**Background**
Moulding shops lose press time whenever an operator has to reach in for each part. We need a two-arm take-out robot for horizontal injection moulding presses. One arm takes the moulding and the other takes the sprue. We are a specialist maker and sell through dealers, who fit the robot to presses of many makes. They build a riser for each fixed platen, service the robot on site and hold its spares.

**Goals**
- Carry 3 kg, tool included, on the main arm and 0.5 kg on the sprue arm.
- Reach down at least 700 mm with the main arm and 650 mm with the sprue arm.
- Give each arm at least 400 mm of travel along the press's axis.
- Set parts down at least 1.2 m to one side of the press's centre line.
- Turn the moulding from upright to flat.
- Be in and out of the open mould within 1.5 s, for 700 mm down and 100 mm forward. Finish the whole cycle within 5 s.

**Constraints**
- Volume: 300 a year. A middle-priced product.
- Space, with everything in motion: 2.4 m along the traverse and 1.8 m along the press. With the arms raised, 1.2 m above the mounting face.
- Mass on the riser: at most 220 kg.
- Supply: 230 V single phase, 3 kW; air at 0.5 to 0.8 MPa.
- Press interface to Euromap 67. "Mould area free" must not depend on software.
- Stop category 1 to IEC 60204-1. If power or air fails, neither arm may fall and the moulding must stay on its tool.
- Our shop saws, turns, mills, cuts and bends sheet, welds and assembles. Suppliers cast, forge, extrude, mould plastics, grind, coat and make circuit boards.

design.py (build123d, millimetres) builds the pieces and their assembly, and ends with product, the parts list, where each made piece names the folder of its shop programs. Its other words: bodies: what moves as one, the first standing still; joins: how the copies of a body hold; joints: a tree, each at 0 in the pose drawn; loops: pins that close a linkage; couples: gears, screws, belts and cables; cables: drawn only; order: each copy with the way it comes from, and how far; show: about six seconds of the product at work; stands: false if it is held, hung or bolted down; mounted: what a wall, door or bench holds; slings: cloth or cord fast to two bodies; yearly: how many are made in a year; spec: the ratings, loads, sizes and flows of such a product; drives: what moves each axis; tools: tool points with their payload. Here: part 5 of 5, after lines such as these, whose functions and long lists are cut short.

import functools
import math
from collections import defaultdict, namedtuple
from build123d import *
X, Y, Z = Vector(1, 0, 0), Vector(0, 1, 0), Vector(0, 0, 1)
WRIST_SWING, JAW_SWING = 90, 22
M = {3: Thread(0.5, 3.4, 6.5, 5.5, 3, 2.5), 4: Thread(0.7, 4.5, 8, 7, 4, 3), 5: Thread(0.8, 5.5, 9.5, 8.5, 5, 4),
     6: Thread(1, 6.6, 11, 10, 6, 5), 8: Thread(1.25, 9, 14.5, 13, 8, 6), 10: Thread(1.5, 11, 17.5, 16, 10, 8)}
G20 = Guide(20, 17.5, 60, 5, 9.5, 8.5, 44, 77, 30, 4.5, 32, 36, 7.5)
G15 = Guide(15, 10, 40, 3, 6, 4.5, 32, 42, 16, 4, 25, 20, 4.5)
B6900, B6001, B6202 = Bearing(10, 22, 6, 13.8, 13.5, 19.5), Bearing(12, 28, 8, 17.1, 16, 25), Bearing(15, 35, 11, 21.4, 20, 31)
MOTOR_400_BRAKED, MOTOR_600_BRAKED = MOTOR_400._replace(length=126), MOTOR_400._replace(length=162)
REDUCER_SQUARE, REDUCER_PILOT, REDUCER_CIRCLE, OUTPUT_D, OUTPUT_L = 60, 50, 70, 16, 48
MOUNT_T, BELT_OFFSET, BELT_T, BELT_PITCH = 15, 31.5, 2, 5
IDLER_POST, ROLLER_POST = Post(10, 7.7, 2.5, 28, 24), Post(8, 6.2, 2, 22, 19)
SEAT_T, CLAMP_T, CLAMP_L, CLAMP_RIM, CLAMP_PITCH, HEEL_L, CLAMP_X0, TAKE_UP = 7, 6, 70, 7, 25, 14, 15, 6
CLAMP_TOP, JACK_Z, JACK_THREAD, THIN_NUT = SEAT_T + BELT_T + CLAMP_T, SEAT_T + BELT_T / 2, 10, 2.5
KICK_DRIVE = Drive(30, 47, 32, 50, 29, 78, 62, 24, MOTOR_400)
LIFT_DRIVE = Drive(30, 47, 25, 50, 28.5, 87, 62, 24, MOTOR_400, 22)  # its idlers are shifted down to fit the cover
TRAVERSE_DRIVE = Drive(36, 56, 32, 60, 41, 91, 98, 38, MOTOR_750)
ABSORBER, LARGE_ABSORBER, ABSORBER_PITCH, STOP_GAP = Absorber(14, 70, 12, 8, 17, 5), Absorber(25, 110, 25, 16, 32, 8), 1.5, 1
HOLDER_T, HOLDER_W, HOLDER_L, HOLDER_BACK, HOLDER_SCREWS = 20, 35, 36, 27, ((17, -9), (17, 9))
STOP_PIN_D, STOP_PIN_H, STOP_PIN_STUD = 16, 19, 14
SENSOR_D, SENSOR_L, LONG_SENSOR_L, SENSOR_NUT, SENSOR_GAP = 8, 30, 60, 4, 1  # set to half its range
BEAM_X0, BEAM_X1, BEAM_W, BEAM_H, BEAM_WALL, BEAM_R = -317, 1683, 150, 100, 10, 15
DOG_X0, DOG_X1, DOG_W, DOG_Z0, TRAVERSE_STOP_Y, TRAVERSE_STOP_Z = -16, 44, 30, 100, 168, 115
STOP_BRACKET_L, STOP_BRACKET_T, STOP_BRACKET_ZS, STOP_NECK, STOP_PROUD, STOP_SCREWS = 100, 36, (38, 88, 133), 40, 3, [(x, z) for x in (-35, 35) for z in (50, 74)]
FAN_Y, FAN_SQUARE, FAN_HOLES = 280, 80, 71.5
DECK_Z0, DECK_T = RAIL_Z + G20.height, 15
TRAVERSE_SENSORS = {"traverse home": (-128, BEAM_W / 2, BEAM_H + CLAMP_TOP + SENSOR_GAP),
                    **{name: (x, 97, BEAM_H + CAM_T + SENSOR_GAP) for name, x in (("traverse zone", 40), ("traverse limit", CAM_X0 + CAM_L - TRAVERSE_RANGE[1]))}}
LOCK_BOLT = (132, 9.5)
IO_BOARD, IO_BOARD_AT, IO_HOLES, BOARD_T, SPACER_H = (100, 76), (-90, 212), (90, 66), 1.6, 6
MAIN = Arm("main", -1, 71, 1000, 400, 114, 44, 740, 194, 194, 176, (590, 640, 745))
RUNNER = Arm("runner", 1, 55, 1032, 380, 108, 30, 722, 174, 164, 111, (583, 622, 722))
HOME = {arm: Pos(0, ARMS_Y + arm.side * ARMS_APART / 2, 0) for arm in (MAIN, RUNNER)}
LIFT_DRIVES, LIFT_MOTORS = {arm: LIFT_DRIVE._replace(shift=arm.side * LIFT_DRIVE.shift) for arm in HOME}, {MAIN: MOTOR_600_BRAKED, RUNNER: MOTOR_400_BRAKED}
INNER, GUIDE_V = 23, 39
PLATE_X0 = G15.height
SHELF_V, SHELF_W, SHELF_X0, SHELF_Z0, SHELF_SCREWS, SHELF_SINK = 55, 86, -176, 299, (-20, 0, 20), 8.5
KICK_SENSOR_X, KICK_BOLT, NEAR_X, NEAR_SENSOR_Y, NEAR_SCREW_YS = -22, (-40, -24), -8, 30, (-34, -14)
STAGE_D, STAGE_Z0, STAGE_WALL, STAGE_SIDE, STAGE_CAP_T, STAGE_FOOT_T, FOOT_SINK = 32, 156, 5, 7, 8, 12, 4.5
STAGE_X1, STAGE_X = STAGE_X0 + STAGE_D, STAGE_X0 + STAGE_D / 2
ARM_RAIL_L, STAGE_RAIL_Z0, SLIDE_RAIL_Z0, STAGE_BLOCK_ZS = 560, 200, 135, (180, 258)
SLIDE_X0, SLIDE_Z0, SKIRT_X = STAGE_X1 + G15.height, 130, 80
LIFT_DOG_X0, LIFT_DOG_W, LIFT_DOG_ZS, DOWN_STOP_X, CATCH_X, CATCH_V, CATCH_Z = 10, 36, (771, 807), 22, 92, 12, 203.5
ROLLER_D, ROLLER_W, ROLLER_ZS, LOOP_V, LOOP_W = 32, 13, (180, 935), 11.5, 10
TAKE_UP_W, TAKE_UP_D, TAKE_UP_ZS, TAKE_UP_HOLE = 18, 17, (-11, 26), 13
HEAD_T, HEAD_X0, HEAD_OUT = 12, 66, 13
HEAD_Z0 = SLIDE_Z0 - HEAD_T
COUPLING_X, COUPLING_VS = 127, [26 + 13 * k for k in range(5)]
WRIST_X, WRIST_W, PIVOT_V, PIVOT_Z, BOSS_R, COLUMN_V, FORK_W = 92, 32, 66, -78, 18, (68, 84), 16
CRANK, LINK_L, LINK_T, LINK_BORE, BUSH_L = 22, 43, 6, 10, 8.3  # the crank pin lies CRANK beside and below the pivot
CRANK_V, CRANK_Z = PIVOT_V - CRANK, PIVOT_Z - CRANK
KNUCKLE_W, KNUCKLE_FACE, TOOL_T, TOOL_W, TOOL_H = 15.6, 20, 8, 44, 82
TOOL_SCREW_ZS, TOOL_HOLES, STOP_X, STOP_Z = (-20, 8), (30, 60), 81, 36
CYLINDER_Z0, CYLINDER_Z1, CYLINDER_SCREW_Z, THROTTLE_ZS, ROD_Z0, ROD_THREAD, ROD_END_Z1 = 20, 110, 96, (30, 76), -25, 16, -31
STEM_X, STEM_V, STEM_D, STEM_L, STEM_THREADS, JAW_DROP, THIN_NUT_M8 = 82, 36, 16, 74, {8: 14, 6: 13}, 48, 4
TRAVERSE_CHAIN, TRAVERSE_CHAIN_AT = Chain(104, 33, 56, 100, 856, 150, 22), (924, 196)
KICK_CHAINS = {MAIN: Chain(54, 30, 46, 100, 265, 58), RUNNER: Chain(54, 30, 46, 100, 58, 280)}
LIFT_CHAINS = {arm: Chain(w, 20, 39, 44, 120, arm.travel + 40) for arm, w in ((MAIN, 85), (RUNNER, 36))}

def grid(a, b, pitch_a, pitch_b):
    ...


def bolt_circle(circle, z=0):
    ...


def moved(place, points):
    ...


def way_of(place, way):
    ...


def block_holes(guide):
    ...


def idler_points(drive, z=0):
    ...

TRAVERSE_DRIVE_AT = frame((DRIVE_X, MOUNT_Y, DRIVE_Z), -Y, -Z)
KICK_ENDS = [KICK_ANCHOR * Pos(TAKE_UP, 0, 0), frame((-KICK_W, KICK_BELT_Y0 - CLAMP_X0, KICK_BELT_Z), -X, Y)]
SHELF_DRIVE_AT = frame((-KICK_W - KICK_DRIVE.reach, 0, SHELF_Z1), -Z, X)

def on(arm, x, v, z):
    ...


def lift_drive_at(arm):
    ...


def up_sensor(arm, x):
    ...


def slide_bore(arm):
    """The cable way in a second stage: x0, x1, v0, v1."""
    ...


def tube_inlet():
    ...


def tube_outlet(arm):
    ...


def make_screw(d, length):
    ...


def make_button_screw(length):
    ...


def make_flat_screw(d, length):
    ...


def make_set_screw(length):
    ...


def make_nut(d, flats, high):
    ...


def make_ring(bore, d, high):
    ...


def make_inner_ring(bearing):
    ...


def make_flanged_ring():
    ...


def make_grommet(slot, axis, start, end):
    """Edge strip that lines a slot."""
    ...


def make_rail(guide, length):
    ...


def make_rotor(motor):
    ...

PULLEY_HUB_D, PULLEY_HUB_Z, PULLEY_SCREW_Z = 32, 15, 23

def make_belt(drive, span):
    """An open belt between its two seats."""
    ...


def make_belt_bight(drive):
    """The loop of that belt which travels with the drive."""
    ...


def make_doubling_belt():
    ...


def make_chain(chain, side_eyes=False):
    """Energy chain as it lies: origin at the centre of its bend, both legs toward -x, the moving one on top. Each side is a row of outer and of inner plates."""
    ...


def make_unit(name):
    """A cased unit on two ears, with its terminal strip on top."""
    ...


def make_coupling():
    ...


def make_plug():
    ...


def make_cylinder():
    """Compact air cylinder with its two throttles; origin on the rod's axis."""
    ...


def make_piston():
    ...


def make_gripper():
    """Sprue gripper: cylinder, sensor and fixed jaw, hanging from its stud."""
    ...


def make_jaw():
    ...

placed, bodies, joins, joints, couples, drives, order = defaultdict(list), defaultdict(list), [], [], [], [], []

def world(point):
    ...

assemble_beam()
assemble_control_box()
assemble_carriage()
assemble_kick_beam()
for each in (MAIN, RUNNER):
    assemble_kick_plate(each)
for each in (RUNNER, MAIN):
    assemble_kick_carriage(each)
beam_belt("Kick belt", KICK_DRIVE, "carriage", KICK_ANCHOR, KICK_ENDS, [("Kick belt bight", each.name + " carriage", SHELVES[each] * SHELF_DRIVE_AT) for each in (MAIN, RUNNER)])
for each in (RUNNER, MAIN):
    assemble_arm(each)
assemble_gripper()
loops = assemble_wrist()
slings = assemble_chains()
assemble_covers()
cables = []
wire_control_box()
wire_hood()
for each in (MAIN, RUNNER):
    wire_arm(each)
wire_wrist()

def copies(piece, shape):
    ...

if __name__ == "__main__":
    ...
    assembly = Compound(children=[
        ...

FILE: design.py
        *copies("Main lift motor rotor", make_rotor(MOTOR_600_BRAKED)),  # Main lift motor rotor
        *copies("Kick belt", make_belt(KICK_DRIVE, (KICK_ENDS[1].position - KICK_ENDS[0].position).length)),  # Kick belt
        *copies("Kick belt bight", make_belt_bight(KICK_DRIVE)),  # Kick belt bight
        *copies("Inlet grommet", make_grommet(tube_inlet(), "y", -STAGE_SIDE / 2, STAGE_SIDE / 2)),  # Inlet grommet
        *copies("Runner outlet grommet", make_grommet(tube_outlet(RUNNER), "x", slide_bore(RUNNER)[1], RUNNER.face)),  # Runner outlet grommet
        *copies("Arm rail", make_rail(G15, ARM_RAIL_L)),  # Arm rail
        *copies("Doubling belt", make_doubling_belt()),  # Doubling belt
        *copies("Runner lift belt", make_belt(LIFT_DRIVE, RUNNER.top - TAKE_UP - STAGE_Z0)),  # Runner lift belt
        *copies("Runner lift belt bight", make_belt_bight(LIFT_DRIVES[RUNNER])),  # Runner lift belt bight
        *copies("Main outlet grommet", make_grommet(tube_outlet(MAIN), "x", slide_bore(MAIN)[1], MAIN.face)),  # Main outlet grommet
        *copies("Main lift belt", make_belt(LIFT_DRIVE, MAIN.top - TAKE_UP - STAGE_Z0)),  # Main lift belt
        *copies("Main lift belt bight", make_belt_bight(LIFT_DRIVES[MAIN])),  # Main lift belt bight
        *copies("Sprue gripper", make_gripper()),  # Sprue gripper
        *copies("Gripper jaw", make_jaw()),  # Gripper jaw
        *copies("Air coupling", make_coupling()),  # Air coupling
        *copies("Wrist bearing inner ring", make_inner_ring(B6900)),  # Wrist bearing inner ring
        *copies("Wrist bearing outer ring", make_flanged_ring()),  # Wrist bearing outer ring
        *copies("Wrist cylinder", make_cylinder()),  # Wrist cylinder
        *copies("Wrist piston", make_piston()),  # Wrist piston
        *copies("Thin nut M8", make_nut(8, 13, THIN_NUT_M8)),  # Thin nut M8
        *copies("Board spacer", make_ring(3.2, 6, SPACER_H)),  # Board spacer
        *copies("Tool plug", make_plug()),  # Tool plug
        *copies("Traverse chain", make_chain(TRAVERSE_CHAIN)),  # Traverse chain
        *copies("Main kick chain", make_chain(KICK_CHAINS[MAIN])),  # Main kick chain
        *copies("Main lift chain", make_chain(LIFT_CHAINS[MAIN], side_eyes=True)),  # Main lift chain
        *copies("Runner kick chain", make_chain(KICK_CHAINS[RUNNER])),  # Runner kick chain
        *copies("Runner lift chain", make_chain(LIFT_CHAINS[RUNNER], side_eyes=True)),  # Runner lift chain
        *copies("Valve manifold", make_unit("Valve manifold")),  # Valve manifold
        *copies("Ejector", make_unit("Ejector")),  # Ejector
        *copies("Vacuum switch", make_unit("Vacuum switch")),  # Vacuum switch
        *copies("Terminal block", make_unit("Terminal block")),  # Terminal block
        *copies("Button screw M4x8", make_button_screw(8)),  # Button screw M4x8
        *copies("Button screw M4x12", make_button_screw(12)),  # Button screw M4x12
        *copies("Button screw M4x16", make_button_screw(16)),  # Button screw M4x16
        *copies("Button screw M4x20", make_button_screw(20)),  # Button screw M4x20
        *copies("Flat screw M4x12", make_flat_screw(4, 12)),  # Flat screw M4x12
        *copies("Flat screw M6x16", make_flat_screw(6, 16)),  # Flat screw M6x16
        *copies("Screw M3x10", make_screw(3, 10)),  # Screw M3x10
        *copies("Screw M3x12", make_screw(3, 12)),  # Screw M3x12
        *copies("Screw M3x16", make_screw(3, 16)),  # Screw M3x16
        *copies("Screw M3x35", make_screw(3, 35)),  # Screw M3x35
        *copies("Screw M4x6", make_screw(4, 6)),  # Screw M4x6
        *copies("Screw M4x8", make_screw(4, 8)),  # Screw M4x8
        *copies("Screw M4x10", make_screw(4, 10)),  # Screw M4x10
        *copies("Screw M4x14", make_screw(4, 14)),  # Screw M4x14
        *copies("Screw M4x16", make_screw(4, 16)),  # Screw M4x16
        *copies("Screw M4x20", make_screw(4, 20)),  # Screw M4x20
        *copies("Screw M4x25", make_screw(4, 25)),  # Screw M4x25
        *copies("Screw M4x45", make_screw(4, 45)),  # Screw M4x45
        *copies("Screw M5x10", make_screw(5, 10)),  # Screw M5x10
        *copies("Screw M5x16", make_screw(5, 16)),  # Screw M5x16
        *copies("Screw M5x20", make_screw(5, 20)),  # Screw M5x20
        *copies("Screw M5x25", make_screw(5, 25)),  # Screw M5x25
        *copies("Screw M5x60", make_screw(5, 60)),  # Screw M5x60
        *copies("Screw M5x90", make_screw(5, 90)),  # Screw M5x90
        *copies("Screw M6x10", make_screw(6, 10)),  # Screw M6x10
        *copies("Screw M6x16", make_screw(6, 16)),  # Screw M6x16
        *copies("Screw M6x20", make_screw(6, 20)),  # Screw M6x20
        *copies("Screw M6x25", make_screw(6, 25)),  # Screw M6x25
        *copies("Screw M6x30", make_screw(6, 30)),  # Screw M6x30
        *copies("Screw M8x16", make_screw(8, 16)),  # Screw M8x16
        *copies("Screw M8x20", make_screw(8, 20)),  # Screw M8x20
        *copies("Screw M8x25", make_screw(8, 25)),  # Screw M8x25
        *copies("Screw M10x30", make_screw(10, 30)),  # Screw M10x30
        *copies("Screw M10x35", make_screw(10, 35)),  # Screw M10x35
        *copies("Set screw M5x8", make_set_screw(8)),  # Set screw M5x8
        *copies("Set screw M5x25", make_set_screw(25)),  # Set screw M5x25
    ])


# ---------------------------------------------------------------- the product

WHITE, BLACK, RED, BRIGHT, ZINC = "#f1f1ef paint", "#1d1d22 paint", "#c3241c paint", "aluminium", "zinc steel"
ANODISED = "black anodised"
PLATE, PROFILE, SHEET, STEEL = "aluminium 6061-T6", "aluminium 6063-T6", "steel DC01", "mild steel S235"
MADE = {
    "Traverse beam": (STEEL, WHITE), "Rail pad": (STEEL, WHITE), "Zone cam": (STEEL, ZINC), "Stop bracket": (PLATE, BRIGHT), "Beam cap": ("ABS", "#15151c plastic"), "Cap plate": ("aluminium 5052-H32", BRIGHT),
    "Base plate": (STEEL, WHITE), "Base wall": (STEEL, WHITE), "Base gusset": (STEEL, WHITE),
    "Control box": (SHEET, WHITE), "Fan end": (STEEL, WHITE), "Entry end": (STEEL, WHITE), "Control lid": (SHEET, WHITE), "Traverse tray": (SHEET, WHITE),
    "Belt seat": (STEEL, ZINC), "Belt clamp": (PLATE, BRIGHT), "Wide belt seat": (STEEL, ZINC), "Wide belt clamp": (PLATE, BRIGHT), "Fixed belt seat": (STEEL, ZINC), "Belt anchor": (PLATE, BRIGHT),
    **dict.fromkeys(("Idler post", "Long idler post", "Roller post", "Pulley pin"), ("alloy steel 42CrMo4", "blackened steel")), "Tension block": (STEEL, ZINC),
    **dict.fromkeys(("Idler", "Wide idler", "Large idler", "Roller", "Traverse bridge", "Kick bridge"), (PLATE, BRIGHT)),
    "Carriage plate": (PLATE, BRIGHT), "Traverse dog": (STEEL, ZINC), "Traverse mount": (PLATE, BRIGHT), "Pulley box": (SHEET, WHITE), "Pulley box end": (SHEET, WHITE),
    "Hood roof": (SHEET, WHITE), "Hood right": (SHEET, WHITE), "Hood left": (SHEET, WHITE), "Hood nose": (SHEET, WHITE), "Chain post": (SHEET, WHITE),
    "Kick saddle": (PLATE, BRIGHT), "Kick beam": (PROFILE, WHITE), "Kick cap": ("ABS", "#26262c plastic"), "Tip guard": (SHEET, RED), "Kick tray": (SHEET, WHITE),
    "IO board": ("FR4", "green plastic"), "Tool board": ("FR4", "#c9c27c plastic"),
    "Motor shelf": (PLATE, BRIGHT), "Absorber holder": (PLATE, ANODISED), "Near flag": (STEEL, ZINC), "Lift dog": (PLATE, BRIGHT),
    "Belt grip": (STEEL, ZINC), "Grip spacer": (PLATE, BRIGHT), "Belt lug": (PLATE, BRIGHT),
    **{f"{title} {piece}": kind for title in ("Main", "Runner") for piece, kind in {
        "kick plate": (PLATE, ANODISED), "bridge": (PLATE, BRIGHT), "cover": (SHEET, BLACK), "chain bracket": (SHEET, "#77746f paint"), "chain foot": (SHEET, WHITE), "first stage": (PROFILE, WHITE),
        "stage cap": (PLATE, BRIGHT), "stage foot": (PLATE, ANODISED), "second stage": (PROFILE, ANODISED), "chain wing": ("aluminium 5052-H32", WHITE), "up flag": (SHEET, BLACK)}.items()},
    "Wrist head": (PLATE, BRIGHT), "Wrist column": (PLATE, BRIGHT), "Knuckle": (PLATE, BRIGHT), "Tool plate": (PLATE, BRIGHT), "Rod end": (PLATE, BRIGHT),
    "Wrist link": ("phosphor bronze", "bronze"), "Link bush": ("steel C45", "blackened steel"), "Wrist pin": ("steel C45", "blackened steel"),
    "Gripper stem": (PLATE, ANODISED), "Gripper head": (PLATE, BRIGHT)}


def threads(d, points, way, length, male=False, pitch=None):
    return [{"male": male, "d": d, "pitch": pitch or M[d].pitch, "from": list(Vector(p)), "to": list(Vector(p) + way * length)} for p in points]


def bought(name, material, finish, grams=None, **more):
    return {"bought": name, "material": material, "finish": finish, **({"grams": grams} if grams else {}), **more}


def guide_parts(guide, name, **grams):
    return {piece.replace("_", " "): bought(name, "steel", "steel", weight, **({"threads": threads(guide.screw, block_holes(guide), -Z, guide.thread)} if "block" in piece else {}))
            for piece, weight in grams.items()}


def reducer_parts(piece, drive, case, sun):
    name = f"planetary reducer 60 mm, 5:1, for a {drive.motor.square} mm servo"
    tapped_holes = threads(5, bolt_circle(REDUCER_CIRCLE), -Z, 12) + threads(drive.motor.screw, bolt_circle(drive.motor.circle, -drive.reducer_l), Z, 14)
    return {piece: bought(name, "steel", BRIGHT, case, threads=tapped_holes), piece + " input": bought(name, "steel", "steel", sun), piece + " output": bought(name, "steel", "steel", 230)}


def pulley_part(drive, grams):
    return bought(f"timing pulley AT5 x {drive.belt_w}, {drive.teeth} teeth, bore 16 keyed, with a seat for a 6001 bearing", "aluminium", BRIGHT, grams,
                  threads=threads(5, [(-PULLEY_HUB_D / 2, 0, PULLEY_SCREW_Z)], X, (PULLEY_HUB_D - OUTPUT_D) / 2))


def motor_parts(piece, name, stator, rotor):
    return {piece + " stator": bought(name, "steel", BLACK, stator), piece + " rotor": bought(name, "steel", "steel", rotor)}


def belt_parts(piece, drive, finish):
    return {piece + part: bought(f"open timing belt AT5 x {drive.belt_w}, high-flex steel cord, cut as {piece.lower()}", "TPU", finish) for part in ("", " bight")}


def absorber_parts(piece, size, joules, grams):
    name = f"hydraulic shock absorber M{size.d} x {ABSORBER_PITCH}, stroke {size.stroke}, {joules} J in an emergency stop"
    return {piece: bought(name, "steel", "blackened steel", grams, threads=threads(size.d, [(0, 0, 0)], -Z, size.length, male=True, pitch=ABSORBER_PITCH)),
            piece + " plunger": bought(name, "steel", "chrome"),
            piece + " nut": bought(f"lock nut M{size.d} x {ABSORBER_PITCH}", "steel", "blackened steel", threads=threads(size.d, [(0, 0, 0)], Z, size.nut, pitch=ABSORBER_PITCH))}


def sensor_part(length, grams):
    return bought(f"inductive proximity switch M8 x {length}, 2 mm on all metals, 24 V PNP", "brass", "nickel", grams, threads=threads(SENSOR_D, [(0, 0, 0)], Z, length, male=True, pitch=1))


def chain_part(chain, grams):
    return bought(f"energy chain {chain.w} x {chain.h}, pitch {chain.pitch}, R{chain.radius}, with end links", "PA6", "#1b1b21 plastic", grams, flexible=True)


def panel_part(name, finish):
    return bought(name, "PA6", finish, threads=threads(22, [(0, 0, 0)], -Z, 30, male=True, pitch=1.5))


def post_threads(drive, place):
    return threads(IDLER_POST.stud, moved(place, idler_points(drive)), way_of(place, Z), MOUNT_T)


def absorber_thread(point, way, length, size=ABSORBER):
    return threads(size.d, [point], way, length, pitch=ABSORBER_PITCH)


# Threads between made pieces, and those in which a sensor, absorber, screw or rod is set and locked by a nut
THREADS = {**{piece: threads(post.stud, [(0, 0, z - post.relief_w)], -Z, length - post.relief_w, male=True) for piece, post, z, length in (
               ("Idler post", IDLER_POST, MOUNT_T, MOUNT_T - 0.5), ("Long idler post", IDLER_POST, MOUNT_T, MOUNT_T - 0.5), ("Roller post", ROLLER_POST, 0, STAGE_D - 1))},
           **dict.fromkeys(("Belt seat", "Wide belt seat"), threads(5, [(0, 0, JACK_Z)], X, JACK_THREAD)),
           "Carriage plate": threads(SENSOR_D, [(x, y, DECK_Z0) for x, y, _ in TRAVERSE_SENSORS.values()], Z, DECK_T, pitch=1) + threads(8, [(*LOCK_BOLT, DECK_Z0)], Z, DECK_T),
           "Traverse mount": post_threads(TRAVERSE_DRIVE, TRAVERSE_DRIVE_AT),
           "Motor shelf": (post_threads(KICK_DRIVE, SHELF_DRIVE_AT) + threads(SENSOR_D, [(KICK_SENSOR_X, 0, SHELF_Z0), (NEAR_X, NEAR_SENSOR_Y, SHELF_Z0)], Z, MOUNT_T, pitch=1)
                           + threads(8, [(*KICK_BOLT, SHELF_Z0)], Z, MOUNT_T)),
           **{arm.name.title() + " kick plate": post_threads(LIFT_DRIVES[arm], lift_drive_at(arm)) + threads(SENSOR_D, [up_sensor(arm, PLATE_X0)], X, MOUNT_T, pitch=1) for arm in HOME},
           **{arm.name.title() + " first stage": threads(ROLLER_POST.stud, [on(arm, STAGE_X, v, ROLLER_ZS[0]) for v in (INNER, INNER + STAGE_D - STAGE_SIDE)], arm.side * Y, STAGE_SIDE) for arm in HOME},
           **{arm.name.title() + " stage foot": absorber_thread(on(arm, CATCH_X, CATCH_V, STAGE_Z0), -Z, STAGE_FOOT_T) for arm in HOME},
           "Absorber holder": absorber_thread((0, 0, -HOLDER_L / 2), Z, HOLDER_L), "Lift dog": absorber_thread((DOWN_STOP_X, 0, LIFT_DOG_ZS[0]), Z, LIFT_DOG_ZS[1] - LIFT_DOG_ZS[0]),
           "Stop bracket": absorber_thread((-STOP_NECK / 2, TRAVERSE_STOP_Y - BEAM_W, TRAVERSE_STOP_Z), X, STOP_NECK, LARGE_ABSORBER),
           "Tension block": threads(ROLLER_POST.stud, [(0, -TAKE_UP_D / 2, 0)], Y, TAKE_UP_D),
           "Wrist column": threads(5, [on(MAIN, STOP_X, COLUMN_V[0], PIVOT_Z + STOP_Z)], -Y, COLUMN_V[1] - COLUMN_V[0]),
           "Rod end": threads(8, [(0, 0, ROD_END_Z1 - CRANK_Z - LINK_L)], -Z, 11), "Gripper stem": threads(8, [(0, 0, 0)], Z, STEM_THREADS[8])}
STANDARD = {"Screw": "ISO4762", "Bolt": "ISO4017", "Button screw": "ISO7380", "Flat screw": "ISO10642", "Set screw": "ISO4026", "Nut": "ISO4032", "Thin nut": "ISO4035"}
BOUGHT = {
    **{piece: {"bought": f"{STANDARD[kind]} {size}"} for piece in placed for kind, _, size in [piece.rpartition(" ")] if kind in STANDARD},
    "Clinch nut": {"bought": "CLINCH M4"}, "Sensor nut": {"bought": "ISO4035 M8x1"}, "Dowel": {"bought": "ISO2338 6x20"}, "Large dowel": {"bought": "ISO2338 10x24"}, "Clip": {"bought": "DIN6799 8"},
    **{f"{piece} {ring} ring": {"bought": "BEARING " + size} for piece, size in (("Bearing", "6900"), ("Pulley bearing", "6001"), ("Idler bearing", "6202")) for ring in ("inner", "outer")},
    **{f"Wrist bearing {ring} ring": bought("flanged ball bearing F6900-2RS, 10 x 22 x 6", "steel", "steel", grams) for ring, grams in (("inner", 3), ("outer", 8))},
    "Shim ring": bought("shim ring DIN 988, 15 x 21 x 1", "steel", "steel"),
    "Earth lug": bought("earth ring terminal M4, with captive toothed lock washer", "brass", "brass"),
    **guide_parts(G20, "linear ball guide size 20, rail and preloaded blocks", Traverse_rail=4110, Traverse_block=300),
    **guide_parts(G15, "miniature linear ball guide size 15, rail and blocks", Kick_rail=760, Arm_rail=590, Guide_block=60),
    **reducer_parts("Small reducer", LIFT_DRIVE, 560, 200), **reducer_parts("Large reducer", TRAVERSE_DRIVE, 1250, 420),
    "Small pulley": pulley_part(LIFT_DRIVE, 130), "Wide pulley": pulley_part(KICK_DRIVE, 150), "Large pulley": pulley_part(TRAVERSE_DRIVE, 220),
    **motor_parts("Traverse motor", "AC servo motor 750 W 200 V, 2.39 N m, 6000 rpm, 17-bit absolute encoder", 2100, 900),
    **motor_parts("Kick motor", "AC servo motor 400 W 200 V, 1.27 N m, 6000 rpm, 17-bit absolute encoder", 820, 300),
    **motor_parts("Main lift motor", "AC servo motor 600 W 200 V, 1.91 N m, 6000 rpm, 17-bit absolute encoder, 24 V spring brake 2 N m", 1580, 620),
    **motor_parts("Runner lift motor", "AC servo motor 400 W 200 V, 1.27 N m, 6000 rpm, 17-bit absolute encoder, 24 V spring brake 1.3 N m", 1250, 480),
    **belt_parts("Traverse belt", TRAVERSE_DRIVE, "#ddd9c4 rubber"), **belt_parts("Kick belt", KICK_DRIVE, "black rubber"),
    **belt_parts("Main lift belt", LIFT_DRIVE, "#c9cdd0 rubber"), **belt_parts("Runner lift belt", LIFT_DRIVE, "#c9cdd0 rubber"),
    "Doubling belt": bought("endless timing belt AT5 x 10, 1620 long, steel cord", "TPU", "#55565c rubber"),
    "Traverse chain": chain_part(TRAVERSE_CHAIN, 1450), "Main kick chain": chain_part(KICK_CHAINS[MAIN], 400), "Runner kick chain": chain_part(KICK_CHAINS[RUNNER], 410),
    "Main lift chain": chain_part(LIFT_CHAINS[MAIN], 420), "Runner lift chain": chain_part(LIFT_CHAINS[RUNNER], 240),
    **absorber_parts("Shock absorber", ABSORBER, 80, 60), **absorber_parts("Large shock absorber", LARGE_ABSORBER, 400, 300),
    "Stop pin": bought("hardened stop pin 16 x 19 with an M8 stud", "steel", "blackened steel", threads=threads(8, [(0, 0, 0)], -Z, STOP_PIN_STUD, male=True)),
    "Proximity switch": sensor_part(SENSOR_L, 10), "Long proximity switch": sensor_part(LONG_SENSOR_L, 18),
    **{name: bought(what, finish if finish in ("steel", BRIGHT) else "PC-ABS V0", finish, grams) for name, what, finish, grams in (
        ("Line filter", "mains filter 250 V 16 A", "steel", 300), ("Breaker", "circuit breaker 2-pole 16 A", "#d8d8d2 plastic", 220),
        ("Contactor", "safety contactor 18 A, coil 24 V", "#8c9094 plastic", 400), ("Safety relay", "two-channel safety relay 24 V, with instant and delayed outputs", "#e8c21c plastic", 200),
        ("Power supply", "power supply 230 V to 24 V 5 A", "aluminium", 600), ("Press interface", "Euromap 67 relay module 24 V", "#3f7d4a plastic", 300),
        ("Controller", "five-axis motion controller 24 V", "#4a4f57 plastic", 650), ("Small servo driver", "servo driver 400 W 200 V, 2.8 A, 8.5 A peak, with safe torque off", "#2c2e33 plastic", 800),
        ("Large servo driver", "servo driver 750 W 200 V, 5.5 A, 17 A peak, with safe torque off", "#2c2e33 plastic", 1300), ("Braking resistor", "braking resistor 50 ohm 150 W with thermal switch", "aluminium", 180),
        ("Valve manifold", "manifold of five 5/2 solenoid valves and a 5/3 closed-centre double-solenoid valve, 24 V 1 W, with pressure switch", "aluminium", 560),
        ("Ejector", "vacuum ejector with filter and check valve", "#30343a plastic", 90), ("Vacuum switch", "vacuum switch 24 V PNP", "#8d979c plastic", 12),
        ("Terminal block", "terminal block, six ways", "#8c9094 plastic", 25))},
    "Mains socket": panel_part("mains panel plug 250 V 16 A with earth", "#30343a plastic"), "Main switch": panel_part("main switch 2-pole 250 V 20 A", "#30343a plastic"),
    "Stop button": panel_part("emergency stop button, two contacts", "red plastic"), "Press socket": panel_part("panel socket for the Euromap 67 lead", "#8c9094 plastic"),
    "Pendant socket": panel_part("panel socket for the teach pendant, with its stop button and enabling switch", "#8c9094 plastic"),
    "Panel nut": bought("lock nut M22 x 1.5", "PA6", "black plastic", threads=threads(22, [(0, 0, 0)], Z, 6, pitch=1.5)),
    "Fan": bought("fan 80 x 25, 24 V 2 W", "PBT-GF30", "black plastic", 85, threads=threads(4, [(x, y, 0) for x, y in grid(0, 0, FAN_HOLES, FAN_HOLES)], Z, 25)),
    "Cable entry": bought("cable entry frame with grommets and strain relief", "PA6", "black plastic"),
    "Filter regulator": bought("filter regulator G1/4, 1 MPa, with gauge", "aluminium", "#9aa0a6 plastic", 280),
    "Dump valve": bought("lockable soft-start and dump valve G1/4, 3/2, solenoid 24 V 2 W", "aluminium", "#9aa0a6 plastic", 300),
    **{piece: bought(f"self-adhesive edge grommet strip for a {wall} mm wall", "PA6", "black plastic") for piece, wall in (("Inlet grommet", STAGE_SIDE), ("Main outlet grommet", 4), ("Runner outlet grommet", 3))},
    "Board spacer": bought("spacer 3.2 x 6 x 6", "PA6", "white plastic"),
    "Air coupling": bought("push-in air coupling for 4 mm tube, M6", "brass", "brass", threads=threads(6, [(0, 0, 0)], -Z, HEAD_T + 2, male=True)),
    "Tool plug": bought("keyed three-pole plug for the tool's sensors", "PA6", "white plastic"),
    "Wrist cylinder": bought("air cylinder 40 x 45 with end cushions, throttles and two reed switches", "aluminium", BRIGHT, 380),
    "Wrist piston": bought("air cylinder 40 x 45 with end cushions, throttles and two reed switches", "steel", "chrome", 130, threads=threads(8, [(0, 0, ROD_Z0)], -Z, ROD_THREAD, male=True)),
    "Sprue gripper": bought("sprue gripper with air cylinder, bore 16, and sensor", "aluminium", BLACK, 85, threads=threads(8, [(0, 0, 0)], Z, 12, male=True)),
    "Gripper jaw": bought("sprue gripper with air cylinder, bore 16, and sensor", "steel", "blackened steel", 35)}

product = {
    "name": "Two-arm high-speed take-out robot",
    "yearly": 300,
    "pieces": {**{name: {"folder": name.lower().replace(" ", "_"), "material": material, "finish": finish, **({"threads": THREADS[name]} if name in THREADS else {})}
                  for name, (material, finish) in MADE.items()}, **BOUGHT},
    "bodies": dict(bodies),
    "joins": joins,
    "joints": sorted(joints, key=lambda j: ("beam", "carriage", "main carriage", "runner carriage", "main first stage", "runner first stage", "main second stage",
                                            "runner second stage", "wrist").index(j["on"])),
    "loops": loops,
    "couples": couples,
    "drives": drives,
    "tools": [{"on": "Tool plate-1", "at": world(on(MAIN, WRIST_X, PIVOT_V + KNUCKLE_FACE + TOOL_T, PIVOT_Z) + HOME[MAIN].position), "payload_kg": 3},
              {"on": "Sprue gripper-1", "at": world(on(RUNNER, STEM_X, STEM_V, HEAD_Z0 - STEM_L - THIN_NUT_M8 - 78) + HOME[RUNNER].position), "payload_kg": 0.5}],
    "slings": slings,
    # 230 V AC, 13 A: mains socket, main switch, 16 A breaker, line filter; from there to the 24 V supply and, through two contactors in series, to the five drivers (black, 3 x 1.5 mm2).
    #   Earth goes to a stud of its own in the box, from a second stud to the lid, on with each motor cable, and from the carriage to the main arm (green and yellow).
    # 24 V DC, 5 A, from the power supply: controller 0.8 A, safety relay, contactors and dump valve 0.8 A, press interface 0.3 A, fan 0.1 A (a lead each);
    #   two brakes 0.6 A (through the safety relay, in its lead to the drivers); IO board, valves and sensors 0.7 A (with the grey bus cable in the traverse chain; 1.1 A fuse on the board).
    # Traverse motor, 5.5 A and 17 A peak: 750 W driver, orange cable 4 x 1 mm2; its encoder: the same driver, a screened cable; both in the traverse chain.
    # Main lift motor, 4.2 A and 12.6 A peak: a 750 W driver. Each kick motor and the runner's lift motor, 2.8 A and 8.4 A peak: a 400 W driver of its own.
    #   Each has an orange cable 4 x 0.75 mm2, and its encoder a black screened cable to the same driver;
    #   these run through the traverse chain and their arm's kick chain. Each lift brake: its driver's brake output, two more cores in the motor cable.
    # Braking resistor: the drivers' common DC link, which also brakes the axes if the mains fails. Controller to drivers: one bus lead, looped from each to the next.
    # The controller ends each stroke by its absolute encoder, 1 mm short of the shock absorbers.
    # Six proximity switches (three homes, outside zone, far limit, arms near) and two vacuum switches: an input each on the IO board, three-core leads.
    #   Seven valve coils: its outputs; the pressure switch: an input, in the valves' cable.
    # Two arm-up switches, which see the second stages within 7 mm of the top: terminal block, then a grey cable of their own to the press interface,
    #   whose relays give 'mould area free' (Euromap 67) with no software between.
    # The wrist's two reed switches and the tool's sensors: tool board, then one cable up the main arm to the IO board. Sprue sensor: a lead of its own to the IO board.
    # Safety relay, two channels. In: the pendant's stop button and enabling switch (pendant socket), the stop button on the box, the press's stop and gate contacts (press interface).
    #   Out at once: the controller, which brakes every axis at full torque, and the dump valve. Out 0.3 s later (stop category 1, IEC 60204-1): both contactors,
    #   and the lead that is looped along the drivers with their safe torque off and the brakes' 24 V.
    # Air, 0.5 to 0.8 MPa: filter regulator, dump valve, 8 mm tube to the valves; 4 mm tubes to the ejectors, the wrist cylinder, the sprue gripper and the tool's five couplings.
    #   Without current the wrist's valve shuts both ports, so the wrist stays where it is, and the ejectors' check valves keep the part on the tool.
    #   Of the three pressure couplings one has air without current: it closes air grippers, through the pilot-operated check valve that comes in the box.
    "cables": cables,
    "order": order,
    "show": [{"move": {"main kick": 240, "runner kick": 110, "jaw": JAW_SWING}, "seconds": 0.6},
             {"move": {"main lift": MAIN.travel, "runner lift": RUNNER.travel}, "seconds": 0.8},
             {"move": {"main kick": 330, "runner kick": 40}, "seconds": 0.4},
             {"move": {"main kick": 240, "runner kick": 110, "jaw": 0}, "seconds": 0.4},
             {"move": {"main lift": 0, "runner lift": 0}, "seconds": 0.8},
             {"move": {"traverse": 780, "wrist": WRIST_SWING}, "seconds": 1.1},
             {"move": {"main lift": 260, "jaw": JAW_SWING}, "seconds": 0.6},
             {"move": {"main lift": 0, "jaw": 0}, "seconds": 0.5},
             {"move": {"traverse": 0, "wrist": 0, "main kick": 0, "runner kick": 0}, "seconds": 1.1}],
    # Its foot is bolted to a riser on the fixed platen, above reach and inside the cell's fence. The riser is built to suit each press: about 350 high, so that
    # the raised tool clears the tie bars
    "stands": False,
    "mounted": ["Base plate-1"],
    "spec": {"grams": 190000, "volts": 230, "watts": 3000,
             "flows": [{"of": "air", "bar": 8, "bore": 2.4, **{mouth: world(on(MAIN, COUPLING_X, v, z) + HOME[MAIN].position) for mouth, z in (("in", SLIDE_Z0 + 3), ("out", HEAD_Z0 - 13))}} for v in COUPLING_VS]},
}
